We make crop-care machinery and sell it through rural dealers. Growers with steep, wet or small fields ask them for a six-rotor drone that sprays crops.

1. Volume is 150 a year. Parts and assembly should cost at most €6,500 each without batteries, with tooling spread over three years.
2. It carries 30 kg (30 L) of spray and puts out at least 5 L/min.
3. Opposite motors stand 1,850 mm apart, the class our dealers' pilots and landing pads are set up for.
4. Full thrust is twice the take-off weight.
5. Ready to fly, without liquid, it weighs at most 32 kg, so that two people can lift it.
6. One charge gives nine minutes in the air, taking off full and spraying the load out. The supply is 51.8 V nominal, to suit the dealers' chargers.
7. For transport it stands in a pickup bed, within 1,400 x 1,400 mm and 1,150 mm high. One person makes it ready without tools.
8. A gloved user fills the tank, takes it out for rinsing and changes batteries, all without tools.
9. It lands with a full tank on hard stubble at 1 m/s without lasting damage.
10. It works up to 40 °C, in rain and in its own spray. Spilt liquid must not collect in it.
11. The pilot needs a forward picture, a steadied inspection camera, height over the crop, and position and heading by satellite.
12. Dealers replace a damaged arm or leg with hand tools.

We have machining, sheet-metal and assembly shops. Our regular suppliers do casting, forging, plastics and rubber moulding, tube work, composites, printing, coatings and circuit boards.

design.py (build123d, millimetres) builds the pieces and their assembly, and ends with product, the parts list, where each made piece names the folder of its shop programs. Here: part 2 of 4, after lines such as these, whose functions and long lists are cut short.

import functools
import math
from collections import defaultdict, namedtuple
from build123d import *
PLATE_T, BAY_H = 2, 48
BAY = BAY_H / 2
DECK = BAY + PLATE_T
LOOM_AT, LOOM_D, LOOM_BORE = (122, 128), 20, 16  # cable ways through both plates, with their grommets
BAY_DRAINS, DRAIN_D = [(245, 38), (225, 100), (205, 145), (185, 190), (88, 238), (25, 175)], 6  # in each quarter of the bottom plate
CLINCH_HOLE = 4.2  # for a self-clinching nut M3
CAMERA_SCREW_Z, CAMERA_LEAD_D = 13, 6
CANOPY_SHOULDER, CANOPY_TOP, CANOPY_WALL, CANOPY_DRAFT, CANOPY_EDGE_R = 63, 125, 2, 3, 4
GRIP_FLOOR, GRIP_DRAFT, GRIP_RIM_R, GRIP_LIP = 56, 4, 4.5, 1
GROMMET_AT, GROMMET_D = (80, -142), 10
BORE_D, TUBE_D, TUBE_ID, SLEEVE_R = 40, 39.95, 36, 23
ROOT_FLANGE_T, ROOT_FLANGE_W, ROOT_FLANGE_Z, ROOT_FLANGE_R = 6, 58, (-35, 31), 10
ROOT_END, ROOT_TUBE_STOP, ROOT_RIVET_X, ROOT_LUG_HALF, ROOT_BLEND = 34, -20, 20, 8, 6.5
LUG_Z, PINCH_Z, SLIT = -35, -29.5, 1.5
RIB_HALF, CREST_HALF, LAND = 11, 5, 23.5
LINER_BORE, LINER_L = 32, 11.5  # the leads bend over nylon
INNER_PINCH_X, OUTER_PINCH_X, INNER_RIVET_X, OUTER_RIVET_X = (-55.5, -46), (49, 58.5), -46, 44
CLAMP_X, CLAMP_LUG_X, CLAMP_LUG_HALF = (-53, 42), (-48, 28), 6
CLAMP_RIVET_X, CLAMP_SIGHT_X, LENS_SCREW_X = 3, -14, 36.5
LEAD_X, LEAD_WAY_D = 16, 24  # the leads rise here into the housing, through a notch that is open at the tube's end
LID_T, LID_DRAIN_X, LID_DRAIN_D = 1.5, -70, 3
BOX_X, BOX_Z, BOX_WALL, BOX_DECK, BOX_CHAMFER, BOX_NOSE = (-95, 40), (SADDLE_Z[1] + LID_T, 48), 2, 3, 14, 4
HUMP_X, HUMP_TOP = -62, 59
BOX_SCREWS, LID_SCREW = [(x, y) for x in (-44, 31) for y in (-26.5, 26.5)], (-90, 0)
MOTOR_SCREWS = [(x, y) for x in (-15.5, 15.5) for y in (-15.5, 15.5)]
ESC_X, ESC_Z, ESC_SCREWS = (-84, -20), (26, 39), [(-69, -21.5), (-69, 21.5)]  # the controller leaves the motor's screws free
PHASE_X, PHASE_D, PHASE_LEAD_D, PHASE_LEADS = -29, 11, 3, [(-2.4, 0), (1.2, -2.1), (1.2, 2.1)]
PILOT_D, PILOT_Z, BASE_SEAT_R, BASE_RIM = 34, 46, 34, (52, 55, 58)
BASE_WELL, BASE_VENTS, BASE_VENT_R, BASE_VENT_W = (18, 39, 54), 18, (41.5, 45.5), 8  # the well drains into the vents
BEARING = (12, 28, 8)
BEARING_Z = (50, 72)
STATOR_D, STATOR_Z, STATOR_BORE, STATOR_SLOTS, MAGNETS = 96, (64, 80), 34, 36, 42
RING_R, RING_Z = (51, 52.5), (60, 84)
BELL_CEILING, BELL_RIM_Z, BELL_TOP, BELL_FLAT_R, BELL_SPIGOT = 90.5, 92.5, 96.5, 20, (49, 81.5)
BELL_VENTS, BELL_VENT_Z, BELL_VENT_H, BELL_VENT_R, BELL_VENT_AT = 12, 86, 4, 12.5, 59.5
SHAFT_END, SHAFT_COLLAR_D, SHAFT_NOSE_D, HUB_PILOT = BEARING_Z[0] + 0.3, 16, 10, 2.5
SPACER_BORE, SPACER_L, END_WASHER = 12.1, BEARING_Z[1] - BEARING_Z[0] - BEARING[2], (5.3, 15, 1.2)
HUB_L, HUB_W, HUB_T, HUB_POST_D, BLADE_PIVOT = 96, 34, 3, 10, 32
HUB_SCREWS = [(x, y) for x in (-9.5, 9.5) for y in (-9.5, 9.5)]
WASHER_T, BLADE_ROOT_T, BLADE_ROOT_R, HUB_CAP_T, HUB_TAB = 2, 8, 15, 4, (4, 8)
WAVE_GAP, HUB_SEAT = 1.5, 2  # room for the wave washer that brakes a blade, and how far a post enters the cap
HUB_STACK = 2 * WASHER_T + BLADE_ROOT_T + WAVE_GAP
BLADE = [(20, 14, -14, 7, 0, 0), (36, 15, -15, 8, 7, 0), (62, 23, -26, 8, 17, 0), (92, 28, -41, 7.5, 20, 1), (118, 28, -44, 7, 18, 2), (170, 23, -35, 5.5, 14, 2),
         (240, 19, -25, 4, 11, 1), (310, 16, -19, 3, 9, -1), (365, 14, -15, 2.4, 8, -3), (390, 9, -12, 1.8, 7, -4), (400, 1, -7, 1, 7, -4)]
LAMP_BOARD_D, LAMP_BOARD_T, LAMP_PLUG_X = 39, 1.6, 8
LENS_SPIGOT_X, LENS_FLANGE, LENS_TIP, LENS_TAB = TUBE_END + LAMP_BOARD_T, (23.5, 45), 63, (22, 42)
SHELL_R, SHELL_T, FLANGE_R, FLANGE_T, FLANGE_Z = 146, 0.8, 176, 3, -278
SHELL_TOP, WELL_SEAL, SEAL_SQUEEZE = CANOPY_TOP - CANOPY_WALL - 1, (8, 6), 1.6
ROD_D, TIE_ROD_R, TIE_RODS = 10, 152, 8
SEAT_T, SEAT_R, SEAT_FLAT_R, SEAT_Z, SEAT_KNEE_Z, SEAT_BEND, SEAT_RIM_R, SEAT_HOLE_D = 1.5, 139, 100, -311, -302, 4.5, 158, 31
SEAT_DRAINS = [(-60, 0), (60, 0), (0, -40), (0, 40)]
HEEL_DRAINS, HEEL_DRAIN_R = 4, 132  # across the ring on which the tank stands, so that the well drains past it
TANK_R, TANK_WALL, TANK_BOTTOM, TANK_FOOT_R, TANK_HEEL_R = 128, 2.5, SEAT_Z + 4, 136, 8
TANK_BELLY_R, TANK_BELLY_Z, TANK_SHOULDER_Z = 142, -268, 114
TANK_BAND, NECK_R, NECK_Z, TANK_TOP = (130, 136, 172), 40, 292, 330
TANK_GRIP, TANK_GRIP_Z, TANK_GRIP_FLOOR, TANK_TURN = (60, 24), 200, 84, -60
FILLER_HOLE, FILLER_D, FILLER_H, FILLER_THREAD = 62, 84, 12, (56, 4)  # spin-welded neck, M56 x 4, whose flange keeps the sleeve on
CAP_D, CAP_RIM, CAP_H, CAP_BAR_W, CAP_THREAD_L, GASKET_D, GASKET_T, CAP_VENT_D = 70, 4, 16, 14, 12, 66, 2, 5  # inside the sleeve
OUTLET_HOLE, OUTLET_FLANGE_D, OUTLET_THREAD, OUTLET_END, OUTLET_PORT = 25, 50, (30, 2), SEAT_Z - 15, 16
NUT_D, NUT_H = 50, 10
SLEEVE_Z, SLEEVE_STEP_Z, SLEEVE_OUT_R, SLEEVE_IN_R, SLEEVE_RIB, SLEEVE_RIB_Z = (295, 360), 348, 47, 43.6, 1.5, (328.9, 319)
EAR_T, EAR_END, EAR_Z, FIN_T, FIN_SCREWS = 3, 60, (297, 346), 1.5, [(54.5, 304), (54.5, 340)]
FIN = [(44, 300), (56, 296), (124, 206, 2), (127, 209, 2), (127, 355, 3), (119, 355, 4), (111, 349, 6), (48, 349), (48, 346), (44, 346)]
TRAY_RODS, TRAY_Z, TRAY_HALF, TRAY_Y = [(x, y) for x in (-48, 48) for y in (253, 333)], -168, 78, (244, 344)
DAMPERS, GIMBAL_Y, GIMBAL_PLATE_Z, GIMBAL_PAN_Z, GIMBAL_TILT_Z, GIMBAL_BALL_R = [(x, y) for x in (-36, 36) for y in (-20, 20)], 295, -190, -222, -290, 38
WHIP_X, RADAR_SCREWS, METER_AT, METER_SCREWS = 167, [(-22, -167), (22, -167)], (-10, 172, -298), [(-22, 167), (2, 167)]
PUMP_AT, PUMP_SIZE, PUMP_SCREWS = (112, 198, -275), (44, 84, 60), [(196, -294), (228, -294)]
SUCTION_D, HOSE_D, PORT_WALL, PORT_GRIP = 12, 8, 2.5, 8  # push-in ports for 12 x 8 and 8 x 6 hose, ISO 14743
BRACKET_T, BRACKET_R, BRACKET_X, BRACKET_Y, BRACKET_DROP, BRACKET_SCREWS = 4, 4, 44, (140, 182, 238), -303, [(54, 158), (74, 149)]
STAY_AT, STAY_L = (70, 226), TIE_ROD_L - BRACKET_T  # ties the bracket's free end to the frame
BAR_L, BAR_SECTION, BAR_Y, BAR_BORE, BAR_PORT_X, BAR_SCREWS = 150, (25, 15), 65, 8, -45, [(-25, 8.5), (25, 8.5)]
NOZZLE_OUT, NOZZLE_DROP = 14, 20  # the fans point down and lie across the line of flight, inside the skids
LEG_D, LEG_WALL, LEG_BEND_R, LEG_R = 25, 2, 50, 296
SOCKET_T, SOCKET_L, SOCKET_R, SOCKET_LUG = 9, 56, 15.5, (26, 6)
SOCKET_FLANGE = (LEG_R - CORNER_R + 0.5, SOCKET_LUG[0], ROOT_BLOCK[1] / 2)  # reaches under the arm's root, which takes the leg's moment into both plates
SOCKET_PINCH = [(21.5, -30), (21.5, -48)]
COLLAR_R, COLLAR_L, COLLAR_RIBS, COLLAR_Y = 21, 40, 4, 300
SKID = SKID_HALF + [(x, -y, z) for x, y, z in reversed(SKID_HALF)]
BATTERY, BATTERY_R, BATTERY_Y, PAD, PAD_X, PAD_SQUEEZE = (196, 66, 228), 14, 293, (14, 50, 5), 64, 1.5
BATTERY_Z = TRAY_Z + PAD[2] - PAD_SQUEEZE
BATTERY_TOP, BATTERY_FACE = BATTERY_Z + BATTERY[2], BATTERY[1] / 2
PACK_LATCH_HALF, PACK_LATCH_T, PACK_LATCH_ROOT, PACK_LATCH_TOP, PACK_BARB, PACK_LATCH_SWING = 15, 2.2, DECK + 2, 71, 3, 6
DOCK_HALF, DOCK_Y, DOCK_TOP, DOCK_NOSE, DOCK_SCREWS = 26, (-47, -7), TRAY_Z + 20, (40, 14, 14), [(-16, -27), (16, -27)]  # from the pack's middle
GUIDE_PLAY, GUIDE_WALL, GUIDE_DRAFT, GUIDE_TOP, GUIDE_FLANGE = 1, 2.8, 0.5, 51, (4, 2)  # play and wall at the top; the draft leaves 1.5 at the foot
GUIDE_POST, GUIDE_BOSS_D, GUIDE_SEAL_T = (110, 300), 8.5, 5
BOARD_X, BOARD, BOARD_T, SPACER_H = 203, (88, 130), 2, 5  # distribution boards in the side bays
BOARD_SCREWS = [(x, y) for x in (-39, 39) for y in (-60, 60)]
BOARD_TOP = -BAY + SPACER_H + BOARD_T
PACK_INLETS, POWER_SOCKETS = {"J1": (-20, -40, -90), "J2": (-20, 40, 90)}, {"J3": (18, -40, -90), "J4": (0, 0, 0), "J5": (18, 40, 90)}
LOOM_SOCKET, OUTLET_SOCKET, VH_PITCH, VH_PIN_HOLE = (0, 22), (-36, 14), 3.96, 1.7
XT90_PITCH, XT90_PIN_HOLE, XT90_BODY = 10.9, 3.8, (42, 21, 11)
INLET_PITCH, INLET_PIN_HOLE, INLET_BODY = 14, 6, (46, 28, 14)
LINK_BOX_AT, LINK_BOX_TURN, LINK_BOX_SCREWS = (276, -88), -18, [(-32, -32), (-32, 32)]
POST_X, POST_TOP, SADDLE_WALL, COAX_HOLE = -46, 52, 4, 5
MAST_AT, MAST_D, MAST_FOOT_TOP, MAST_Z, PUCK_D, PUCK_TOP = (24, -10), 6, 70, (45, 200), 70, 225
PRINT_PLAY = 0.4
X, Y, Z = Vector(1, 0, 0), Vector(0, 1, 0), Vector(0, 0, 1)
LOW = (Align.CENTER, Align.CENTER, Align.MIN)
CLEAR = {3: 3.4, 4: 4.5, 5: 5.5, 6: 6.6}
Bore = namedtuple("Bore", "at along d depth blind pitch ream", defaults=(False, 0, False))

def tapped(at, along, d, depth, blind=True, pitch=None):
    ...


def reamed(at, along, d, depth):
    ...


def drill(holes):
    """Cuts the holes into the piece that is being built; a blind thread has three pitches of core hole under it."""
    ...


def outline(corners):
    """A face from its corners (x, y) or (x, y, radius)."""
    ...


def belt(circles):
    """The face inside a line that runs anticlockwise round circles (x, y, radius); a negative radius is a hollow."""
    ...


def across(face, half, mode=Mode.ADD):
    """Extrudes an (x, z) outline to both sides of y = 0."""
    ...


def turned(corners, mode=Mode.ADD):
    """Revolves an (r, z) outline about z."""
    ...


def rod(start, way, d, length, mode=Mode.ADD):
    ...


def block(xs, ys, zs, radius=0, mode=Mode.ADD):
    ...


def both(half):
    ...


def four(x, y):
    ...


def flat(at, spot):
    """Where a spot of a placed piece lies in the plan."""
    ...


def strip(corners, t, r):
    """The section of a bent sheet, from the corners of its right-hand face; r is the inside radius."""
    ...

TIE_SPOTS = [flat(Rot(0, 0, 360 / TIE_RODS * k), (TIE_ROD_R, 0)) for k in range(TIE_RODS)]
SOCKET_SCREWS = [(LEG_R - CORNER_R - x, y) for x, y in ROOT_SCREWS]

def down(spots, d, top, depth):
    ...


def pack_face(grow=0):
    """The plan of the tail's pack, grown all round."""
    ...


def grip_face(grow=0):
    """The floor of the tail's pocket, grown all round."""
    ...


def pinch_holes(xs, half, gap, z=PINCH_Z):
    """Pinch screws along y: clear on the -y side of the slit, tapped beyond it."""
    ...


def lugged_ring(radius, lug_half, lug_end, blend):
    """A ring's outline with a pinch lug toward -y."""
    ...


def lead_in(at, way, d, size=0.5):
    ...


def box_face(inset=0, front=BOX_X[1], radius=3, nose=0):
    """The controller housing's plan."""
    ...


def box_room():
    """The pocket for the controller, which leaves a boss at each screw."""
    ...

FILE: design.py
LID_HOLES = down(BOX_SCREWS + [LID_SCREW], CLEAR[3], LID_T, LID_T) + down([(LEAD_X, 0)], LOOM_D, LID_T, LID_T) + down([(LID_DRAIN_X, 0)], LID_DRAIN_D, LID_T, LID_T)
BOX_ROOF = BOX_Z[1] - BOX_DECK
HUMP_ROOM = ((-85, -66), both(17), (BOX_ROOF - 1, HUMP_TOP - BOX_WALL), 4.2)  # room for the capacitors
BOX_HOLES = [tapped((x, y, BOX_Z[0]), Z, 3, 9) for x, y in BOX_SCREWS + [LID_SCREW]] + [tapped((x, y, BOX_ROOF), Z, 3, 7.5) for x, y in ESC_SCREWS]
BOX_DECK_HOLES = down(MOTOR_SCREWS, CLEAR[4], BOX_Z[1], BOX_DECK) + down([(PHASE_X, 0)], PHASE_D, BOX_Z[1], BOX_DECK)


def make_pod_lid():
    with BuildPart() as lid:
        extrude(box_face(nose=BOX_NOSE), LID_T, dir=Z)
        drill(LID_HOLES)
    return lid.part


def make_pod_housing():
    with BuildPart() as housing:
        extrude(Plane.XY.offset(BOX_Z[0]) * box_face(nose=BOX_NOSE), BOX_Z[1] - BOX_Z[0], dir=Z)
        extrude(Plane.XY.offset(BOX_Z[1]) * box_face(3, HUMP_X + 3, 6), HUMP_TOP - BOX_Z[1], dir=Z)
        fillet(housing.edges().group_by(Axis.Z)[-1], 3)
        extrude(Plane.XY.offset(BOX_Z[0]) * box_room(), BOX_ROOF - BOX_Z[0], dir=Z, mode=Mode.SUBTRACT)
        block(*HUMP_ROOM, Mode.SUBTRACT)
        rod((0, 0, BOX_ROOF), Z, PILOT_D + 0.1, BOX_DECK, Mode.SUBTRACT)
        drill(BOX_HOLES + BOX_DECK_HOLES)
    return housing.part


SEAT_BORE_R = BEARING[1] / 2 - 0.005
BASE_OUTSIDE = [(PILOT_D / 2 - 0.5, PILOT_Z), (PILOT_D / 2, PILOT_Z + 0.5), (PILOT_D / 2, BOX_Z[1]), (BASE_SEAT_R, BOX_Z[1]), BASE_RIM[:2], (BASE_RIM[0], BASE_RIM[2]), (BASE_WELL[0], BASE_RIM[2]),
                (BASE_WELL[0], STATOR_Z[0]), (STATOR_BORE / 2 - 0.02, STATOR_Z[0]), (STATOR_BORE / 2 - 0.02, STATOR_Z[1] - 0.5), (STATOR_BORE / 2 - 0.5, STATOR_Z[1])]
BASE_INSIDE = [(SEAT_BORE_R + 0.5, STATOR_Z[1]), (SEAT_BORE_R, STATOR_Z[1] - 0.5), (SEAT_BORE_R, BEARING_Z[1]), (12.5, BEARING_Z[1]),
               (12.5, BEARING_Z[0] + BEARING[2]), (SEAT_BORE_R, BEARING_Z[0] + BEARING[2]), (SEAT_BORE_R, PILOT_Z + 0.5), (SEAT_BORE_R + 0.5, PILOT_Z)]
BASE_HOLES = [tapped((x, y, BOX_Z[1]), Z, 4, BASE_WELL[2] - BOX_Z[1], blind=False) for x, y in MOTOR_SCREWS] + [Bore((PHASE_X, 0, BOX_Z[1]), Z, PHASE_D, BASE_WELL[2] - BOX_Z[1])]


def base_vent():
    return belt([(BASE_VENT_R[0], 0, BASE_VENT_W / 2), (BASE_VENT_R[1], 0, BASE_VENT_W / 2 + 0.5)])


def make_motor_base():
    with BuildPart() as base:
        turned(BASE_OUTSIDE + BASE_INSIDE)
        with BuildSketch(Plane.XY.offset(BASE_WELL[2])):
            Circle(BASE_WELL[1])
            Circle(BASE_WELL[0], mode=Mode.SUBTRACT)
        extrude(amount=BASE_RIM[2] - BASE_WELL[2], mode=Mode.SUBTRACT)
        with BuildSketch(Plane.XY.offset(BOX_Z[1])):
            with PolarLocations(0, BASE_VENTS):
                add(base_vent())
        extrude(amount=BASE_RIM[2] - BOX_Z[1], mode=Mode.SUBTRACT)
        drill(BASE_HOLES)
    return base.part


def make_flux_ring():
    with BuildPart() as ring:
        turned([(RING_R[0], RING_Z[0]), (RING_R[1], RING_Z[0]), (RING_R[1], RING_Z[1]), (RING_R[0], RING_Z[1])])
    return ring.part


BELL_OUTSIDE = [(BELL_FLAT_R, BELL_TOP), (RING_R[1] - 1, BELL_RIM_Z), (RING_R[1], BELL_RIM_Z - 1), (RING_R[1], RING_Z[1]), (RING_R[0] - 0.04, RING_Z[1]),
                (RING_R[0] - 0.04, BELL_SPIGOT[1] + 0.4), (RING_R[0] - 0.4, BELL_SPIGOT[1])]
BELL_INSIDE = [BELL_SPIGOT, (BELL_SPIGOT[0], BELL_CEILING), (SHAFT_NOSE_D / 2, BELL_CEILING), (SHAFT_NOSE_D / 2, BELL_TOP)]
BELL_HOLES = [tapped((x, y, BELL_TOP), -Z, 4, BELL_TOP - BELL_CEILING, blind=False) for x, y in HUB_SCREWS]


def make_motor_bell():
    with BuildPart() as bell:
        turned(BELL_OUTSIDE + BELL_INSIDE)
        with Locations((0, 0, BELL_VENT_Z)), PolarLocations(BELL_VENT_AT, BELL_VENTS):
            Cylinder(BELL_VENT_R, BELL_VENT_H, align=LOW, mode=Mode.SUBTRACT)
        drill(BELL_HOLES)
    return bell.part


JOURNAL_R, SHAFT_TOP = BEARING[0] / 2 + 0.003, BELL_TOP + HUB_PILOT  # ground to k5 for two 6001 bearings
PRESS_R, PILOT_R = SHAFT_NOSE_D / 2 + 0.015, SHAFT_NOSE_D / 2 - 0.01  # the nose is pressed through the bell, and its end centres the hub
SHAFT_LOWER = [(JOURNAL_R - 0.5, SHAFT_END), (JOURNAL_R, SHAFT_END + 0.5), (JOURNAL_R, STATOR_Z[1]), (SHAFT_COLLAR_D / 2, STATOR_Z[1])]
SHAFT_UPPER = [(SHAFT_COLLAR_D / 2, BELL_CEILING), (PRESS_R, BELL_CEILING), (PRESS_R, BELL_TOP - 0.5), (PILOT_R, BELL_TOP), (PILOT_R, SHAFT_TOP - 0.4), (PILOT_R - 0.4, SHAFT_TOP)]
SHAFT_HOLES = [tapped((0, 0, SHAFT_END), Z, 5, 12), tapped((0, 0, SHAFT_TOP), -Z, 5, 12)]


def make_motor_shaft():
    """A screw and washer in its lower end clamp both inner rings and their spacer against the collar, and take the thrust."""
    with BuildPart() as shaft:
        turned([(0, SHAFT_END), *SHAFT_LOWER, *SHAFT_UPPER, (0, SHAFT_TOP)])
        drill(SHAFT_HOLES)
    return shaft.part


def make_bearing_spacer():
    return ring(SPACER_BORE, SHAFT_COLLAR_D, SPACER_L)


HUB_POST_TOP, HUB_SEAT_D = HUB_T + HUB_STACK + HUB_SEAT, HUB_POST_D + 0.1
PIVOT_SPOTS = [(x, 0) for x in both(BLADE_PIVOT)]
HUB_HOLES = (down(HUB_SCREWS, CLEAR[4], HUB_T, HUB_T)
             + [tapped((x, y, HUB_POST_TOP), -Z, 6, HUB_POST_TOP, blind=False) for x, y in PIVOT_SPOTS])
HUB_BORE = reamed((0, 0, HUB_T), -Z, SHAFT_NOSE_D, HUB_T)
HUB_CAP_HOLES = [Bore((x, y, 0), Z, CLEAR[6], HUB_CAP_T) for x, y in PIVOT_SPOTS]


def make_blade_hub():
    with BuildPart() as hub:
        with BuildSketch():
            SlotOverall(HUB_L, HUB_W)
        extrude(amount=HUB_T)
        with Locations(*PIVOT_SPOTS):
            Cylinder(HUB_POST_D / 2, HUB_POST_TOP, align=LOW)
        drill(HUB_HOLES + [HUB_BORE])
    return hub.part


def make_hub_cap():
    """It sits on both posts and shares the blades' pull with the hub; its two tabs stop them at a quarter turn."""
    with BuildPart() as cap:
        with BuildSketch():
            SlotOverall(HUB_L, HUB_W)
        extrude(amount=HUB_CAP_T)
        fillet(cap.edges().group_by(Axis.Z)[-1], 2)
        for s in (-1, 1):
            block(both(BLADE_PIVOT - BLADE_ROOT_R), sorted((s * HUB_W / 2, s * (HUB_W / 2 - HUB_TAB[0]))), (-HUB_TAB[1], 0))
        with Locations(*PIVOT_SPOTS):
            Cylinder(HUB_SEAT_D / 2, HUB_SEAT, align=LOW, mode=Mode.SUBTRACT)
        drill(HUB_CAP_HOLES)
    return cap.part


LENS_SPIGOT_R = BORE_D / 2 - 0.1
LENS_SECTION = [(0, LENS_TIP), (0, LENS_TIP - 3), (11, LENS_TIP - 3, 3), (17, LENS_TIP - 9, 4), (17.6, LENS_SPIGOT_X), (LENS_SPIGOT_R - 0.15, LENS_SPIGOT_X), (LENS_SPIGOT_R, CLAMP_X[1]),
                (LENS_FLANGE[0], CLAMP_X[1]), (LENS_FLANGE[0] - 0.1, LENS_FLANGE[1]), (21, LENS_FLANGE[1], 0.8), (20.4, LENS_TIP - 7.5, 6), (12.5, LENS_TIP, 5)]
LENS_HOLES = [Bore((0, s * LENS_SPIGOT_R, LENS_SCREW_X), -s * Y, 3.2, 2.8) for s in (-1, 1)]  # the tips of two screws peg the lens


def lens_body():
    """z runs outward along the arm, and the drip tab points to +x."""
    with BuildPart() as lens:
        turned(LENS_SECTION)
        tab = [(21.5, -LENS_TAB[0] / 2), (LENS_TAB[1], -LENS_TAB[0] / 2, 3), (LENS_TAB[1], LENS_TAB[0] / 2, 3), (21.5, LENS_TAB[0] / 2)]
        extrude(Plane.XY.offset(CLAMP_X[1]) * outline(tab), LENS_FLANGE[1] - CLAMP_X[1], taper=2)
    return lens.part


def make_lamp_lens():
    with BuildPart() as lens:
        add(lens_body())
        drill(LENS_HOLES)
    return lens.part


def make_lamp_board():
    with BuildPart() as board:
        Cylinder(LAMP_BOARD_D / 2, LAMP_BOARD_T, align=LOW)
    return board.part


# ================================================================ carrier and tank
def make_carrier_shell():
    with BuildPart() as shell:
        turned([(SHELL_R - SHELL_T, 0), (SHELL_R, 0), (SHELL_R, SHELL_TOP - FLANGE_Z), (SHELL_R - SHELL_T, SHELL_TOP - FLANGE_Z)])
    return shell.part


FLANGE_LEADS = [(METER_AT[0], METER_SCREWS[0][1]), (0, RADAR_SCREWS[0][1])]
FLANGE_HOLES = (down(TIE_SPOTS, CLEAR[5], FLANGE_T, FLANGE_T) + down([(x, 0) for x in both(WHIP_X)], CLEAR[6], FLANGE_T, FLANGE_T)
                + down(RADAR_SCREWS + METER_SCREWS + BRACKET_SCREWS, CLEAR[4], FLANGE_T, FLANGE_T) + down(FLANGE_LEADS, 8, FLANGE_T, FLANGE_T))


def make_carrier_flange():
    with BuildPart() as flange:
        with BuildSketch():
            Circle(FLANGE_R)
            Circle(SHELL_R + 0.2, mode=Mode.SUBTRACT)
        extrude(amount=FLANGE_T)
        drill(FLANGE_HOLES)
    return flange.part


SEAT_SECTION = [(SEAT_RIM_R, FLANGE_Z), (SEAT_R, FLANGE_Z), (SEAT_R, SEAT_KNEE_Z), (SEAT_FLAT_R, SEAT_Z), (SEAT_HOLE_D / 2, SEAT_Z)]
BAR_SPOTS = [(x, y + s * BAR_Y) for s in (-1, 1) for x, y in BAR_SCREWS]
SEAT_SLOPE = math.atan2(SEAT_KNEE_Z - SEAT_Z, SEAT_R - SEAT_FLAT_R)
HEEL_DRAIN = Pos(HEEL_DRAIN_R, 0, SEAT_Z + (HEEL_DRAIN_R - SEAT_FLAT_R) * math.tan(SEAT_SLOPE)) * Rot(0, -math.degrees(SEAT_SLOPE), 0) * Pos(0, 0, -SEAT_T)
HEEL_MOUTHS = [Plane(Rot(0, 0, 180 / TIE_RODS + 360 / HEEL_DRAINS * k) * HEEL_DRAIN) for k in range(HEEL_DRAINS)]
SEAT_HOLES = (down(TIE_SPOTS, CLEAR[5], FLANGE_Z, SEAT_T) + down(BAR_SPOTS, CLEAR[4], SEAT_Z, SEAT_T) + down(SEAT_DRAINS, DRAIN_D, SEAT_Z, SEAT_T)
              + [Bore(mouth.origin, mouth.z_dir, DRAIN_D, 2 * SEAT_T) for mouth in HEEL_MOUTHS])


def seat_section():
    return strip(SEAT_SECTION, SEAT_T, SEAT_BEND - SEAT_T)


def make_tank_seat():
    with BuildPart() as seat:
        revolve(Plane.XZ * seat_section(), Axis.Z)
        drill(SEAT_HOLES)
    return seat.part


TANK_HEEL = (TANK_FOOT_R - TANK_HEEL_R, SEAT_Z + (TANK_FOOT_R - TANK_HEEL_R - SEAT_FLAT_R) * math.tan(SEAT_SLOPE) + TANK_HEEL_R / math.cos(SEAT_SLOPE))
TANK_HOLES = [Bore((0, 0, TANK_TOP), -Z, FILLER_HOLE, TANK_WALL), Bore((0, 0, TANK_BOTTOM), Z, OUTLET_HOLE, TANK_WALL)]


@functools.cache
def tank_body(inset):
    """The tank's solid form, inset from its outer face, with a hand grip on each side of the cone."""
    band_r, band_low, band_high = TANK_BAND
    section = [(0, TANK_BOTTOM + inset, 0), (30, TANK_BOTTOM + 20, 20 - inset), (*TANK_HEEL, TANK_HEEL_R - inset),
               (TANK_FOOT_R + 10, TANK_BELLY_Z - 8, -10 - inset), (TANK_BELLY_R - 10, TANK_BELLY_Z + 8, 10 - inset), (TANK_BELLY_R - 8, TANK_SHOULDER_Z, 8 - inset),
               (TANK_R + 6, band_low - 6, -6 - inset), (band_r - 6, band_low + 2, 6 - inset),
               (band_r - 8, band_high - 2, 8 - inset), (NECK_R + 6, NECK_Z + 2, -6 - inset), (NECK_R - 5, TANK_TOP - 5, 5 - inset), (0, TANK_TOP - inset, 0)]
    with BuildPart() as tank:
        revolve(Plane.XZ * belt(section), Axis.Z)
        with BuildPart(mode=Mode.PRIVATE) as grip:
            with BuildSketch(Plane.YZ.offset(TANK_GRIP_FLOOR - inset)):
                with Locations((0, TANK_GRIP_Z)):
                    RectangleRounded(TANK_GRIP[0] + 2 * inset, TANK_GRIP[1] + 2 * inset, 10 + inset)
            extrude(amount=50, taper=-2)
            fillet(grip.edges().group_by(Axis.X)[0], 4 + inset)
        with PolarLocations(0, 2):
            add(grip.part, mode=Mode.SUBTRACT)
        fillet(tank.edges(Select.NEW), 5 - inset)
    return tank.part


def make_tank():
    with BuildPart() as tank:
        add(tank_body(0))
        add(tank_body(TANK_WALL), mode=Mode.SUBTRACT)
        drill(TANK_HOLES)
    return tank.part


FILLER_OUTSIDE = [(FILLER_HOLE / 2 - 0.6, -5), (FILLER_HOLE / 2 - 0.1, -4.5), (FILLER_HOLE / 2 - 0.1, 0), (FILLER_D / 2, 0), (FILLER_D / 2, FILLER_H)]


def make_filler_neck():
    with BuildPart() as neck:
        turned([(FILLER_THREAD[0] / 2, -5), *FILLER_OUTSIDE, (FILLER_THREAD[0] / 2, FILLER_H)])
    return neck.part


CAP_RELIEF = (FILLER_THREAD[0] / 2 - 3, 6)
CAP_VENT = Bore((0, 0, CAP_H), -Z, CAP_VENT_D, CAP_H + CAP_RELIEF[1] + CAP_THREAD_L)


def make_filler_cap():
    """A gloved hand turns it by the bar across its top; the hole takes the valve that lets air in."""
    r, (relief_r, relief) = FILLER_THREAD[0] / 2, CAP_RELIEF
    with BuildPart() as cap:
        turned([(0, -relief - CAP_THREAD_L), (r - 2, -relief - CAP_THREAD_L), (r, 2 - relief - CAP_THREAD_L), (r, -relief), (relief_r, -relief), (relief_r, 0),
                (CAP_D / 2, 0), (CAP_D / 2, CAP_H - 1), (CAP_D / 2 - 1, CAP_H), (0, CAP_H)])
        for s in (-1, 1):
            block(both(CAP_D), sorted((s * CAP_BAR_W / 2, s * CAP_D)), (CAP_RIM, CAP_H), mode=Mode.SUBTRACT)
        drill([CAP_VENT])
    return cap.part


def make_cap_gasket():
    """Closed-cell EPDM sponge, soft enough for a hand to squeeze by 30%."""
    with BuildPart() as gasket:
        turned([(FILLER_THREAD[0] / 2 + 0.5, 0), (GASKET_D / 2, 0), (GASKET_D / 2, GASKET_T), (FILLER_THREAD[0] / 2 + 0.5, GASKET_T)])
    return gasket.part


OUTLET_RELIEF = (OUTLET_THREAD[0] / 2 - 1.5, 3.15)
OUTLET_TOP = TANK_BOTTOM + TANK_WALL
OUTLET_BORE = tapped((0, 0, OUTLET_END), Z, OUTLET_PORT, OUTLET_TOP - OUTLET_END, blind=False, pitch=1.5)


def make_tank_outlet():
    r, (relief_r, relief), spigot = OUTLET_THREAD[0] / 2, OUTLET_RELIEF, OUTLET_HOLE / 2 - 0.1
    with BuildPart() as outlet:
        turned([(0, OUTLET_END), (r - 1.5, OUTLET_END), (r, OUTLET_END + 1.5), (r, SEAT_Z - relief), (relief_r, SEAT_Z - relief), (relief_r, SEAT_Z),
                (OUTLET_FLANGE_D / 2, SEAT_Z), (OUTLET_FLANGE_D / 2, TANK_BOTTOM), (spigot, TANK_BOTTOM), (spigot, OUTLET_TOP), (0, OUTLET_TOP)])
        drill([OUTLET_BORE])
    return outlet.part


def make_tank_nut():
    """A knurled hand nut."""
    with BuildPart() as nut:
        turned([(OUTLET_THREAD[0] / 2, 0), (NUT_D / 2 - 1, 0), (NUT_D / 2, 1), (NUT_D / 2, NUT_H), (OUTLET_THREAD[0] / 2, NUT_H)])
    return nut.part


EARS = [Plane(Rot(0, 0, s * 45) * Pos(0, -s * FIN_T / 2) * Rot(s * 90, 0, 0)) for s in (-1, 1)]  # z points into the ear
SLEEVE_HOLES = [Bore(tuple(ear.from_local_coords((x, s * z, EAR_T))), -ear.z_dir, CLEAR[3], EAR_T) for s, ear in zip((-1, 1), EARS) for x, z in FIN_SCREWS]
# Four ribs stand in from the wall: two bear on the tank's neck, and one lies under the filler's flange
SLEEVE_RIBS = [(r, z + s * (SLEEVE_RIB / 2 + 0.25 * (r > NECK_R))) for z in SLEEVE_RIB_Z for r, s in ((SLEEVE_IN_R, 1), (NECK_R, 1), (NECK_R, -1), (SLEEVE_IN_R, -1))]
SLEEVE_INSIDE = [(NECK_R, SLEEVE_Z[1]), (NECK_R, SLEEVE_Z[1] - SLEEVE_RIB), (SLEEVE_IN_R, SLEEVE_Z[1] - SLEEVE_RIB - 0.5), *SLEEVE_RIBS,
                 (SLEEVE_IN_R, SLEEVE_Z[0] + SLEEVE_RIB + 0.5), (NECK_R, SLEEVE_Z[0] + SLEEVE_RIB), (NECK_R, SLEEVE_Z[0])]


def sleeve_body():
    """A quarter of the sleeve round the tank's neck, which looks to +x; each fin is held between two ears."""
    (low, high), corner = SLEEVE_Z, SLEEVE_OUT_R + 1
    with BuildPart() as quarter:
        turned([(corner, low + 0.2), (corner, SLEEVE_STEP_Z), (SLEEVE_OUT_R, SLEEVE_STEP_Z + 0.2), (SLEEVE_OUT_R, high - 0.2, 2), *SLEEVE_INSIDE])
        facet = corner * math.cos(math.radians(15))
        for angle in (-30, 0, 30):
            extrude(Rot(0, 0, angle) * Plane.XZ.location * outline([(facet, low), (corner + 1, low), (corner + 1, EAR_Z[1] + 1), (facet, EAR_Z[1])]), corner / 2, both=True, mode=Mode.SUBTRACT)
        for ear in EARS:
            split(bisect_by=ear)
        for s, ear in zip((-1, 1), EARS):
            ear_face = outline([(SLEEVE_IN_R + 1, s * EAR_Z[0]), (EAR_END, s * EAR_Z[0], 4), (EAR_END, s * EAR_Z[1], 4), (SLEEVE_IN_R + 1, s * EAR_Z[1])][::s])
            extrude(ear * ear_face, EAR_T, taper=2)
    return quarter.part


def make_fin_sleeve():
    with BuildPart() as quarter:
        add(sleeve_body())
        drill(SLEEVE_HOLES)
    return quarter.part


def make_fin():
    with BuildPart() as fin:
        extrude(outline(FIN), FIN_T, dir=Z)
        drill(down(FIN_SCREWS, CLEAR[3], FIN_T, FIN_T))
    return fin.part


DOCK_SPOTS = [(x, y + BATTERY_Y) for x, y in DOCK_SCREWS]
TRAY_HOLES = down(TRAY_RODS + DOCK_SPOTS, CLEAR[4], PLATE_T, PLATE_T) + down([(x, y + GIMBAL_Y) for x, y in DAMPERS], 8, PLATE_T, PLATE_T)


def make_payload_tray():
    with BuildPart() as tray:
        half = [(TRAY_HALF, TRAY_Y[0], 5), (TRAY_HALF, TRAY_Y[1] - 22, 8), (TRAY_HALF - 22, TRAY_Y[1], 8)]
        extrude(outline(half + [(-x, y, r) for x, y, r in reversed(half)]), PLATE_T, dir=Z)
        drill(TRAY_HOLES)
    return tray.part


PUMP_FACE, FLANGE_TOP = PUMP_AT[0] - PUMP_SIZE[0] / 2, FLANGE_Z + FLANGE_T
BRACKET_SECTION = [(PUMP_FACE, BRACKET_DROP), (PUMP_FACE, FLANGE_TOP + BRACKET_T), (BRACKET_X, FLANGE_TOP + BRACKET_T)]
BRACKET_HOLES = down(BRACKET_SCREWS + [STAY_AT], CLEAR[4], FLANGE_TOP + BRACKET_T, BRACKET_T) + [Bore((PUMP_FACE, y, z), -X, CLEAR[4], BRACKET_T) for y, z in PUMP_SCREWS]
BRACKET_NOTCH = PUMP_FACE - BRACKET_T - BRACKET_R - 1

def make_pump_bracket():
    with BuildPart() as bracket:
        extrude(Plane.XZ.offset(-BRACKET_Y[0]) * strip(BRACKET_SECTION, BRACKET_T, BRACKET_R), BRACKET_Y[2] - BRACKET_Y[0], dir=Y)
        block((BRACKET_NOTCH, PUMP_FACE), BRACKET_Y[:2], (BRACKET_DROP, 0), mode=Mode.SUBTRACT)
        drill(BRACKET_HOLES)
    return bracket.part


BAR_THREAD = dict(d=10, pitch=1)
BAR_HOLES = ([Bore((s * BAR_L / 2, 0, 0), -s * X, BAR_BORE, BAR_L / 2, blind=True) for s in (-1, 1)]
             + [tapped((s * BAR_L / 2, 0, 0), -s * X, depth=10, **BAR_THREAD) for s in (-1, 1)]
             + [tapped((BAR_PORT_X, -BAR_SECTION[0] / 2, 0), Y, depth=BAR_SECTION[0], blind=False, **BAR_THREAD)]
             + [tapped((x, y, BAR_SECTION[1] / 2), -Z, 4, 9) for x, y in BAR_SCREWS])


def make_spray_bar():
    with BuildPart() as bar:
        Box(BAR_L, *BAR_SECTION)
        drill(BAR_HOLES)
    return bar.part


# ================================================================ landing gear
SOCKET_HOLES = down(SOCKET_SCREWS, CLEAR[4], 0, SOCKET_T) + [h for x, z in SOCKET_PINCH for h in pinch_holes([x], SOCKET_LUG[1], SLIT, z)]


def make_leg_socket():
    heel, toe, half = SOCKET_FLANGE
    side = [(toe, SOCKET_LUG[1] + 4, 3), (-SOCKET_R, half, 20), (heel, half, 5)]
    with BuildPart() as socket:
        extrude(outline(side + [(x, -y, r) for x, y, r in reversed(side)]), SOCKET_T, dir=-Z)
        extrude(Rot(0, 0, 90) * lugged_ring(SOCKET_R, SOCKET_LUG[1], SOCKET_LUG[0], ROOT_BLEND), SOCKET_L, dir=-Z)
        rod((0, 0, 0), -Z, LEG_D, SOCKET_L, Mode.SUBTRACT)
        lead_in((0, 0, -SOCKET_L), Z, LEG_D)
        block((0, SOCKET_LUG[0]), both(SLIT / 2), (-SOCKET_L, 0), mode=Mode.SUBTRACT)
        drill(SOCKET_HOLES)
    return socket.part


def make_skid():
    """One tube, bent soft and aged to T6: both legs, both feet and the arch between them."""
    points = [Vector(p) for p in SKID]
    with BuildPart() as skid:
        with BuildLine() as path:
            start = points[0]
            for a, corner, b in zip(points, points[1:], points[2:]):
                before, after = (corner - a).normalized(), (b - corner).normalized()
                tangent = LEG_BEND_R * math.tan(math.radians(before.get_angle(after)) / 2)
                Line(start, corner - before * tangent)
                start = corner + after * tangent
                TangentArc(corner - before * tangent, start, tangent=before)
            Line(start, points[-1])
        with BuildSketch(Plane(points[0])):
            Circle(LEG_D / 2)
            Circle(LEG_D / 2 - LEG_WALL, mode=Mode.SUBTRACT)
        sweep(path=path.wire())
    return skid.part


COLLAR_BORE = LEG_D - 1.2


def make_skid_collar():
    pitch = COLLAR_L / COLLAR_RIBS
    with BuildPart() as collar:
        turned([(COLLAR_BORE / 2, -COLLAR_L / 2), (COLLAR_R - 5, -COLLAR_L / 2, 1), (COLLAR_R - 5, COLLAR_L / 2, 1), (COLLAR_BORE / 2, COLLAR_L / 2)])
        for k in range(COLLAR_RIBS):
            z = pitch * (k - (COLLAR_RIBS - 1) / 2) * 0.96
            r = COLLAR_R - 1.5 * (k in (0, COLLAR_RIBS - 1))
            turned([(COLLAR_R - 6, z - 4), (r, z - 3.2, 2), (r, z + 3.2, 2), (COLLAR_R - 6, z + 4)])
    return collar.part


# ================================================================ mounts and boards
def saddle(xs, rivet_x, clear_crest):
    """A horseshoe that slips over an arm's sleeve, with a hole for each rivet."""
    out = SLEEVE_R + SADDLE_WALL
    extrude(Plane.YZ.offset(xs[0]) * belt([(0, 0, out), (-out + 2, -10, 2), (out - 2, -10, 2)]), xs[1] - xs[0], dir=X)
    rod((xs[0] - 5, 0, 0), X, 2 * SLEEVE_R + 0.05, xs[1] - xs[0] + 10, Mode.SUBTRACT)
    block(xs, both(SLEEVE_R + 0.025), (-20, 0), mode=Mode.SUBTRACT)
    if clear_crest:
        block(xs, both(CREST_HALF + 0.3), (0, LAND + 0.3), mode=Mode.SUBTRACT)
    rod((rivet_x, -out, 0), Y, 4 + PRINT_PLAY, 2 * out, Mode.SUBTRACT)


def make_antenna_post():
    with BuildPart() as post:
        with Locations((POST_X, 0)):
            add(Solid.revolve(Plane.XZ * outline([(0, 18), (13.5, 18), (11.5, 33), (14, 36), (14, POST_TOP, 1.5), (0, POST_TOP)]), 360, Axis.Z))
        saddle((POST_X - 14, POST_X + 14), INNER_RIVET_X, True)
        rod((POST_X, 0, 0), Z, 10 + PRINT_PLAY, POST_TOP, Mode.SUBTRACT)
    return post.part


def make_mast_foot():
    with BuildPart() as foot:
        with Locations(MAST_AT):
            add(Solid.revolve(Plane.XZ * outline([(0, 14), (9, 14), (9, 38), (7, 50), (7, MAST_FOOT_TOP, 1), (0, MAST_FOOT_TOP)]), 360, Axis.Z))
        saddle((ROOT_FLANGE_T + 2, ROOT_END - 2), ROOT_RIVET_X, False)
        rod((*MAST_AT, MAST_Z[0]), Z, MAST_D + PRINT_PLAY, MAST_FOOT_TOP, Mode.SUBTRACT)
    return foot.part


def make_battery_pad():
    """Two strips of sponge rubber carry a pack's weight, and keep it under the guide's hook."""
    with BuildPart() as pad:
        block(both(PAD[0] / 2), both(PAD[1] / 2), (0, PAD[2]), 4)
    return pad.part


PACK_LATCH_Y, PACK_HOOK_Z, GUIDE_FOOT, GUIDE_LEAN = BATTERY_Y + BATTERY_FACE + GUIDE_PLAY, BATTERY_TOP + 0.1, 0.5 - BAY, math.tan(math.radians(GUIDE_DRAFT))
NICHE = (2 * PACK_LATCH_HALF + 8, 2 * (PACK_LATCH_T + PACK_BARB))


def guide_way(bottom, top):
    """The room inside a guide, which widens downward."""
    with BuildPart() as way:
        extrude(Plane.XY.offset(bottom) * pack_face(GUIDE_PLAY + (GUIDE_TOP - bottom) * GUIDE_LEAN), top - bottom, dir=Z, taper=GUIDE_DRAFT)
    return way.part


def guide_niche(wall=0):
    """The room for a guide's tongue, or with a wall round it."""
    with BuildPart() as niche:
        with BuildSketch(Plane.XY.offset(PACK_LATCH_ROOT - wall)):
            with Locations((0, PACK_LATCH_Y)):
                RectangleRounded(NICHE[0] + 2 * wall, NICHE[1] + 2 * wall, 1 + wall)
        extrude(amount=GUIDE_TOP - PACK_LATCH_ROOT + wall, taper=-GUIDE_DRAFT)
    return niche.part


def make_pack_guide():
    """It leads a pack through the frame and keeps rain out of the bay; its tongue hooks over the pack, and stands in a niche that drains inward."""
    (reach, thick), tip = GUIDE_FLANGE, PACK_LATCH_Y - GUIDE_PLAY - PACK_BARB
    posts = [(x, GUIDE_POST[1]) for x in both(GUIDE_POST[0])]
    with BuildPart() as guide:
        extrude(Plane.XY.offset(GUIDE_TOP) * grip_face(reach), thick, dir=-Z)
        extrude(Plane.XY.offset(GUIDE_TOP) * pack_face(GUIDE_PLAY + GUIDE_WALL), GUIDE_TOP - GUIDE_FOOT, dir=-Z, taper=GUIDE_DRAFT)
        with Locations(Plane.XY.offset(DECK)), Locations(*posts):
            Cone(GUIDE_BOSS_D / 2, GUIDE_BOSS_D / 2 + 0.25, GUIDE_TOP - DECK, align=LOW)
        add(guide_niche(PACK_LATCH_ROOT - DECK))
        add(guide_niche(), mode=Mode.SUBTRACT)
        with BuildPart():
            back = PACK_LATCH_Y + PACK_LATCH_T
            section = [(tip, PACK_LATCH_ROOT), (back, PACK_LATCH_ROOT), (back - 0.4, PACK_LATCH_TOP), (PACK_LATCH_Y, PACK_LATCH_TOP), (tip, PACK_HOOK_Z + 1)]
            extrude(Plane.YZ * outline(section), PACK_LATCH_HALF, both=True)
            for s in (-1, 1):
                split(bisect_by=Plane((s * PACK_LATCH_HALF, 0, PACK_LATCH_ROOT), z_dir=(-s, 0, -GUIDE_LEAN)))
        add(guide_way(GUIDE_FOOT, PACK_HOOK_Z), mode=Mode.SUBTRACT)
        drill(down(posts, CLEAR[4], GUIDE_TOP, GUIDE_TOP - DECK))
    return guide.part


def make_guide_seal():
    """Sponge rubber, which the edge of the canopy's pocket sinks into."""
    with BuildPart() as seal:
        extrude(grip_face(GUIDE_FLANGE[0]), GUIDE_SEAL_T, dir=Z)
        extrude(grip_face(-GRIP_LIP), GUIDE_SEAL_T, dir=Z, mode=Mode.SUBTRACT)
    return seal.part


def socket_pins(socket, pitch):
    """Where the minus and the plus pin of a power socket stand on the board."""
    x, y, turn = socket
    return [flat(Pos(x, y) * Rot(0, 0, turn), (0, side)) for side in both(-pitch / 2)]


def make_distribution_board():
    with BuildPart() as board:
        block(both(BOARD[0] / 2), both(BOARD[1] / 2), (0, BOARD_T), 3)
        for sockets, pitch, d in ((POWER_SOCKETS, XT90_PITCH, XT90_PIN_HOLE), (PACK_INLETS, INLET_PITCH, INLET_PIN_HOLE)):
            drill(down([pin for socket in sockets.values() for pin in socket_pins(socket, pitch)], d, BOARD_T, BOARD_T))
        drill(down(BOARD_SCREWS, 3.2, BOARD_T, BOARD_T) + down([(OUTLET_SOCKET[0], OUTLET_SOCKET[1] + k * VH_PITCH) for k in (-1, 0, 1)], VH_PIN_HOLE, BOARD_T, BOARD_T))
    return board.part


# ================================================================ bought units
def blade_section(x, lead, trail, thickness, pitch, height, hand):
    """A cambered aerofoil, turned about the pivot line; without pitch, the blade's oval neck."""
    points = []
    for k in range(14):
        t = 2 * math.pi * k / 14
        s = (1 - math.cos(t)) / 2
        shape = math.sin(t) * (1 - 0.65 * s * bool(pitch)) * thickness * (0.68 if pitch else 0.5) + 0.12 * (lead - trail) * s * (1 - s) * bool(pitch)
        y, a = lead + (trail - lead) * s, math.radians(pitch)
        points.append((x, hand * (y * math.cos(a) - shape * math.sin(a)), height + y * math.sin(a) + shape * math.cos(a)))
    return Wire([Edge.make_spline(points, periodic=True, parameters=list(range(15)))])


def make_blade(hand):
    """hand: 1 turns anticlockwise seen from above, -1 clockwise."""
    with BuildPart() as blade:
        add(Solid.make_loft([blade_section(*row, hand) for row in BLADE]))
        root = belt([(0, 0, BLADE_ROOT_R), (24, 3 - BLADE_ROOT_R, 3), (24, BLADE_ROOT_R - 3, 3)])
        extrude(root, BLADE_ROOT_T / 2, both=True)
        rod((0, 0, -BLADE_ROOT_T), Z, HUB_POST_D + 0.1, 2 * BLADE_ROOT_T, Mode.SUBTRACT)
    return blade.part


def make_stator():
    with BuildPart() as stator:
        with BuildSketch(Plane.XY.offset(STATOR_Z[0])):
            Circle(36)
            Circle(STATOR_BORE / 2, mode=Mode.SUBTRACT)
            with PolarLocations(41, STATOR_SLOTS):
                Rectangle(STATOR_D - 82 - 0.2, 5)
        extrude(amount=STATOR_Z[1] - STATOR_Z[0])
        for z in (STATOR_Z[0] - 3, STATOR_Z[1]):
            turned([(35, z), (46, z), (46, z + 3), (35, z + 3)])
    return stator.part


def make_magnet_set():
    with BuildPart() as magnets:
        turned([(RING_R[0] - 0.7, STATOR_Z[0] - 1), (RING_R[0] - 0.03, STATOR_Z[0] - 1), (RING_R[0] - 0.03, STATOR_Z[1] + 1), (RING_R[0] - 0.7, STATOR_Z[1] + 1)])
        with Locations((0, 0, sum(STATOR_Z) / 2)), PolarLocations(STATOR_D / 2 + 1.5, MAGNETS):
            Box(2, 6, STATOR_Z[1] - STATOR_Z[0])
    return magnets.part


def make_speed_controller():
    """Potted; two screws draw its heat spreader against the deck."""
    with BuildPart() as esc:
        block(ESC_X, both(17), ESC_Z, 4)
        block((-73, -38), both(17), (ESC_Z[1], BOX_ROOF))
        block((-73, -58), both(25.5), (ESC_Z[1], BOX_ROOF), 3)
        for y in both(8):
            rod((-75.5, y, ESC_Z[1]), Z, 13, 16)
        drill(down(ESC_SCREWS, CLEAR[3], BOX_ROOF, BOX_ROOF - ESC_Z[1]))
    return esc.part


def make_phase_bush():
    """It is pushed up over the stator's leads, and seals the deck and the base alike."""
    with BuildPart() as bush:
        Cylinder(PHASE_D / 2 + 0.5, BASE_WELL[2] - BOX_ROOF, align=LOW)
        with Locations(*PHASE_LEADS):
            Hole(PHASE_LEAD_D / 2)
    return bush.part


def make_fold_liner():
    with BuildPart() as liner:
        turned([(LINER_BORE / 2, 0, 1.5), (TUBE_ID / 2 - 0.025, 0), (TUBE_ID / 2 - 0.025, LINER_L), (LINER_BORE / 2, LINER_L, 1)])
    return liner.part


def make_battery():
    """y = 0 is its middle; its handle is sunk in the top, and its contacts lie in the foot."""
    with BuildPart() as pack:
        block(both(BATTERY[0] / 2), both(BATTERY_FACE), (BATTERY_Z, BATTERY_TOP), BATTERY_R)
        chamfer(pack.edges().group_by(Axis.Z)[0], 2)
        block(both(50), both(26), (BATTERY_TOP - 28, BATTERY_TOP), 8, Mode.SUBTRACT)
        block(both(50), both(6), (BATTERY_TOP - 10, BATTERY_TOP))
        block(both(DOCK_HALF + GUIDE_PLAY), (DOCK_Y[0], DOCK_Y[1] + GUIDE_PLAY), (BATTERY_Z, DOCK_TOP), mode=Mode.SUBTRACT)
        dock_nose(0.1, Mode.SUBTRACT)
    return pack.part


def dock_nose(play=0, mode=Mode.ADD):
    (w, deep, high), back = DOCK_NOSE, DOCK_Y[1] - 4
    block(both(w / 2 + play), (back - deep - play, back + play), (DOCK_TOP, DOCK_TOP + high + 10 * play), 4, mode)


DOCK_HOLES = [tapped((x, y, TRAY_Z), Z, 4, 10) for x, y in DOCK_SCREWS]


def make_pack_plug():
    """The pack finds its tapered nose as it is lowered."""
    with BuildPart() as plug:
        block(both(DOCK_HALF), DOCK_Y, (TRAY_Z, DOCK_TOP), 3)
        dock_nose()
        chamfer(plug.edges().group_by(Axis.Z)[-1], 2)
        drill(DOCK_HOLES)
    return plug.part


SIGNAL_TOP = BOARD_TOP + 10


def make_power_plug(size):
    """A board socket with its keyed plug in it; the mouth faces +x."""
    length, width, height = size
    with BuildPart() as plug:
        section = [(-width / 2, 0), (width / 2 - 2, 0), (width / 2, 2), (width / 2, height - 2), (width / 2 - 2, height), (-width / 2, height)]
        extrude(Plane.YZ.offset(-4) * outline(section), length, dir=X)
    return plug.part


def make_case(size, radius=4):
    with BuildPart() as case:
        block(both(size[0] / 2), both(size[1] / 2), (0, size[2]), radius)
        chamfer(case.edges().group_by(Axis.Z)[-1], min(1.5, radius / 2))
    return case.part


def threaded(holes):
    return [{"male": False, "d": h.d, "pitch": h.pitch, "from": list(h.at), "to": list(Vector(h.at) + h.along * h.depth)} for h in holes]


def stud(d, pitch, length, top=0):
    return [{"male": True, "d": d, "pitch": pitch, "from": [0, 0, top], "to": [0, 0, top - length]}]


LINK_BOX_HOLES = [tapped((x, y, 0), -Z, 3, 8) for x, y in LINK_BOX_SCREWS]


def make_data_link():
    with BuildPart() as box:
        block((-38, 42), both(50), (-29, -3), 3)
        chamfer(box.edges().filter_by(Axis.Y), 2)
        for x, y in LINK_BOX_SCREWS:
            rod((x, y, -6), Z, 8, 6)
        for x in (14, 30):
            rod((x, 50, -16), Y, 8, 9)
        drill(LINK_BOX_HOLES)
    return box.part


CAMERA_HOLES = [tapped((0, 0, z), -Y, 3, 6) for z in both(CAMERA_SCREW_Z)]


def make_nose_camera():
    with BuildPart() as camera:
        across(outline([(x, z, 5) for x, z in four(17, 21)]), 10)
        split(bisect_by=Plane.XZ)
        add(Solid.make_cone(14, 9, 7, Plane((0, -10, -2), z_dir=-Y)))
        rod((0, -17, -2), -Y, 9, 3)
        drill(CAMERA_HOLES)
    return camera.part


RADAR_HOLES = [tapped((x, y, 0), -Z, 4, 7) for x, y in RADAR_SCREWS]


def make_height_radar():
    with BuildPart() as radar:
        block(both(30), (-194, -160), (-14, 0), 4)
        for x in both(19):
            rod((x, -194, -6), -Y, 5.5, 1.6)  # the screws of its cover
        drill(RADAR_HOLES)
    return radar.part


def make_whip_antenna():
    """z = 0 is the face that bears on the flange; the whip points to +z."""
    with BuildPart() as whip:
        turned([(0, -9), (3, -9), (3, 0), (6, 0), (6, 10), (4.5, 13), (4.5, 24), (3.5, 26), (3, 96, 2), (0, 100)])
    return whip.part


def make_heading_antenna():
    with BuildPart() as antenna:
        turned([(0, -10), (5, -10), (5, 0), (12, 0), (11.5, 49, 2.5), (0, 49)])
    return antenna.part


def make_satellite_puck():
    with BuildPart() as puck:
        r, low = PUCK_D / 2, MAST_Z[1] - PUCK_TOP
        turned([(0, 0), (0, low), (MAST_D / 2 + 0.05, low), (MAST_D / 2 + 0.05, low - 22), (5, low - 22), (5, -17), (r - 8, -14), (r, -10, 2), (r, -3, 2), (r - 10, 0)])
    return puck.part


def make_grommet():
    with BuildPart() as grommet:
        r = GROMMET_D / 2
        turned([(2.5, -4), (r + 2, -4), (r + 2, -CANOPY_WALL), (r, -CANOPY_WALL), (r, 0), (r + 6, 0), (r + 5, 3), (2.5, 4)])
    return grommet.part


def make_loom_grommet(sheet):
    with BuildPart() as grommet:
        bore, r = LOOM_BORE / 2, LOOM_D / 2
        turned([(bore, -2, 0.5), (r, -2), (r + 0.8, 0), (r, 0), (r, sheet), (r + 2, sheet), (r + 2, sheet + 2, 1), (bore, sheet + 2, 1)])
    return grommet.part


def make_vent_valve():
    with BuildPart() as valve:
        stem = CAP_VENT_D / 2 + 0.2
        turned([(0, -9), (0.5, -9), (2.5, -1.5), (4.5, -1.5), (4.5, 0), (stem, 0), (stem, 8), (1.5, 8), (1.5, -1.5), (0, -7)])
    return valve.part


PUMP_HOLES = [tapped((-PUMP_SIZE[0] / 2, y - PUMP_AT[1], z - PUMP_AT[2]), X, 4, 8) for y, z in PUMP_SCREWS]
PUMP_AXIS_Z, PUMP_INLET, PUMP_OUTLET = 8, (0, -PUMP_SIZE[1] / 2 - 12, -20), (-PUMP_SIZE[0] / 2 - 12, METER_AT[1] - PUMP_AT[1], METER_AT[2] - PUMP_AT[2])


def hose_port(mouth, way, d, length):
    """A push-in port for a hose that is d across its outside."""
    rod(mouth, way, d + 2 * PORT_WALL, length)
    rod(mouth, way, d, d + PORT_GRIP, Mode.SUBTRACT)


def make_pump_case():
    w, length, h = PUMP_SIZE
    with BuildPart() as case:
        across(outline([(x, z, 3) for x, z in four(w / 2, h / 2)]), length / 2)
        rod((0, -10, PUMP_AXIS_Z), Y, 34.2, length / 2 + 10, Mode.SUBTRACT)
        hose_port(PUMP_INLET, Y, SUCTION_D, 12)
        hose_port(PUMP_OUTLET, X, HOSE_D, 15)
        drill(PUMP_HOLES)
    return case.part


def make_pump_rotor():
    """The motor's bell, with the eccentric that works the diaphragm."""
    with BuildPart() as rotor:
        rod((0, 5, PUMP_AXIS_Z), Y, 34, PUMP_SIZE[1] / 2 - 6)
        rod((0, -9.9, PUMP_AXIS_Z), Y, 8, 15)
        rod((1.5, -7, PUMP_AXIS_Z), Y, 19, 7)
    return rotor.part


METER_HOLES = [tapped((x - METER_AT[0], y - METER_AT[1], FLANGE_Z - METER_AT[2]), -Z, 4, 6) for x, y in METER_SCREWS]


def make_flow_meter():
    with BuildPart() as meter:
        rod((0, -11, 0), Y, 34, 22)
        block(both(17), (-11, 2), (0, FLANGE_Z - METER_AT[2]), 2)
        for way in (X, -X):
            hose_port(-30 * way, way, HOSE_D, 20)
        rod((-30, 0, 0), X, 6, 60, Mode.SUBTRACT)
        drill(METER_HOLES)
    return meter.part


VALVE_PORT, VALVE_HEX, NIPPLE = (30, 0, 16), (19, 4), [(6, 4), (6, 6), (5.5, 6), (5.5, 8), (6, 8), (6, 10), (5, 11)]
VALVE = Pos(0, 0, OUTLET_END) * Rot(0, 0, 45) * Rot(180, 0, 0)


def make_outlet_valve():
    """It stays in the tank and shuts as the elbow comes off; it passes the tank nut and the seat."""
    with BuildPart() as valve:
        turned([(4, -10), (OUTLET_PORT / 2, -10), (OUTLET_PORT / 2, 0), (NIPPLE[0][0], 0), *NIPPLE, (4, NIPPLE[-1][1])])
        with BuildSketch():
            RegularPolygon(VALVE_HEX[0] / 2, 6, major_radius=False)
            Circle(4, mode=Mode.SUBTRACT)
        extrude(amount=VALVE_HEX[1])
    return valve.part


def make_hose_elbow():
    end = VALVE_PORT[2] + SUCTION_D / 2
    with BuildPart() as elbow:
        turned([(0, end), (0, end - 2), (4, end - 2), (4, NIPPLE[-1][1]), *NIPPLE[::-1], (10, NIPPLE[0][1]), (10, end, 2)])
        hose_port(VALVE_PORT, -X, SUCTION_D, VALVE_PORT[0] - 7)
        rod(VALVE_PORT, -X, 7, VALVE_PORT[0], Mode.SUBTRACT)
    return elbow.part


def make_fitting(length, bore):
    """A hexagon on an M10 x 1 stud: a hose fitting or a plug."""
    with BuildPart() as fitting:
        rod((0, 0, 0), -Z, BAR_THREAD["d"], 7)
        with BuildSketch():
            RegularPolygon(6, 6, major_radius=False)
        extrude(amount=5)
        rod((0, 0, 0), Z, 11.5, length)
        if bore:
            rod((0, 0, -7), Z, bore, length + 7, Mode.SUBTRACT)
    return fitting.part


def make_nozzle():
    """The tip points to +x, and its fan lies in the plane of the stud; body and cap are set by hand and locked."""
    with BuildPart() as nozzle:
        add(make_fitting(NOZZLE_OUT + 8, 0))
        rod((0, 0, NOZZLE_OUT), X, 9, NOZZLE_DROP)
        rod((NOZZLE_DROP - 11, 0, NOZZLE_OUT), X, 15, 8)
        rod((0, 0, -7), Z, 4, NOZZLE_OUT + 9, Mode.SUBTRACT)
        rod((0, 0, NOZZLE_OUT), X, 3, NOZZLE_DROP, Mode.SUBTRACT)
        block((NOZZLE_DROP - 2, NOZZLE_DROP), both(0.6), (NOZZLE_OUT - 5, NOZZLE_OUT + 5), mode=Mode.SUBTRACT)
    return nozzle.part


DAMPER_H = TRAY_Z - PLATE_T - GIMBAL_PLATE_Z


def make_damper():
    with BuildPart() as damper:
        half = [(0, -PLATE_T - 2.5), (4, -PLATE_T - 2.5), (5.5, -PLATE_T), (4, -PLATE_T), (4, 0), (6, 0), (9, 5, 4)]
        turned(half + [(c[0], DAMPER_H - c[1], *c[2:]) for c in reversed(half)])
    return damper.part


def make_gimbal_base():
    with BuildPart() as base:
        block(both(46), both(29), (GIMBAL_PLATE_Z - PLATE_T, GIMBAL_PLATE_Z), 9)
        rod((0, 0, GIMBAL_PLATE_Z), -Z, 38, GIMBAL_PLATE_Z - GIMBAL_PAN_Z)
        rod((0, 0, GIMBAL_PAN_Z), Z, 12.1, 12, Mode.SUBTRACT)
        drill(down(DAMPERS, 8, GIMBAL_PLATE_Z, PLATE_T))
    return base.part


def make_gimbal_yoke():
    cheek = GIMBAL_BALL_R - 5
    with BuildPart() as yoke:
        rod((0, 0, GIMBAL_PAN_Z - 0.1), -Z, 38, 14)
        rod((0, 0, GIMBAL_PAN_Z - 1), Z, 12, 12)
        block(both(cheek + 7), both(10), (GIMBAL_PAN_Z - 26, GIMBAL_PAN_Z - 14), 3)
        rod((27, 8, GIMBAL_PAN_Z - 19), (1, 0.6, 1.2), 30, 26)
        for s in (-1, 1):
            extrude(Plane.YZ.offset(s * cheek) * belt([(0, GIMBAL_TILT_Z, 19), (0, GIMBAL_PAN_Z - 26, 9)]), 8, dir=s * X)
        rod((-cheek - 6, 0, GIMBAL_TILT_Z), X, 10.1, 2 * cheek + 12, Mode.SUBTRACT)
    return yoke.part


def make_gimbal_camera():
    with BuildPart() as camera:
        Sphere(GIMBAL_BALL_R)
        block(both(GIMBAL_BALL_R - 5.1), (-40, GIMBAL_BALL_R - 5), both(40), mode=Mode.INTERSECT)
        rod((-GIMBAL_BALL_R, 0, 0), X, 10, 2 * GIMBAL_BALL_R)
        rod((0, GIMBAL_BALL_R - 8, 4), Y, 24, 5, Mode.SUBTRACT)
    return camera.part


# ================================================================ standard parts
def socket_hole(size, top, depth):
    with BuildSketch(Plane.XY.offset(top)) as hexagon:
        RegularPolygon(size / 2, 6, major_radius=False)
    extrude(hexagon.sketch, -depth, mode=Mode.SUBTRACT)


def button_screw(d, length):
    head, high, key = {3: (5.7, 1.65, 2), 4: (7.6, 2.2, 2.5), 5: (9.5, 2.75, 3), 6: (10.5, 3.3, 4)}[d]
    with BuildPart() as screw:
        turned([(0, -length), (d / 2, -length), (d / 2, 0), (head / 2, 0), (head / 2, 0.2 * high), (0.39 * head, 0.68 * high), (0.24 * head, high), (0, high)])
        socket_hole(key, high, 0.6 * high)
    return screw.part


def cap_screw(d, length):
    head, key = {3: (5.5, 2.5), 5: (8.5, 4)}[d]
    with BuildPart() as screw:
        turned([(0, -length), (d / 2, -length), (d / 2, 0), (head / 2, 0), (head / 2, d), (0, d)])
        socket_hole(key, d, 0.55 * d)
    return screw.part


SHOULDER_L, SHOULDER_THREAD_L, PIVOT_WASHER_T, KNEE_WASHER_T = 25, 9.5, 1.6, 0.8


def shoulder_screw():
    end = -SHOULDER_L - SHOULDER_THREAD_L
    with BuildPart() as screw:
        turned([(0, end), (2.5, end), (2.5, -SHOULDER_L), (2.99, -SHOULDER_L), (2.99, 0), (5, 0), (5, 4.5), (0, 4.5)])
        socket_hole(3, 4.5, 2.5)
    return screw.part


def clinch_nut():
    with BuildPart() as nut:
        turned([(1.5, -0.9), (CLINCH_HOLE / 2, -0.9), (CLINCH_HOLE / 2, 0), (3.15, 0), (3.15, 1.5), (1.5, 1.5)])
    return nut.part


def hex_nut(d, flats, high, collar=0):
    with BuildPart() as nut:
        with BuildSketch():
            RegularPolygon(flats / 2, 6, major_radius=False)
        extrude(amount=high)
        if collar:
            Cylinder(0.46 * flats, collar, align=LOW)
        Hole(d / 2)
    return nut.part


def rivet(grip):
    with BuildPart() as part:
        turned([(0, -grip - 2.4), (2.4, -grip - 1.6), (3.5, -grip), (2, -grip), (2, 0), (3.5, 0), (2.4, 1.6), (0, 2.4)])
    return part.part
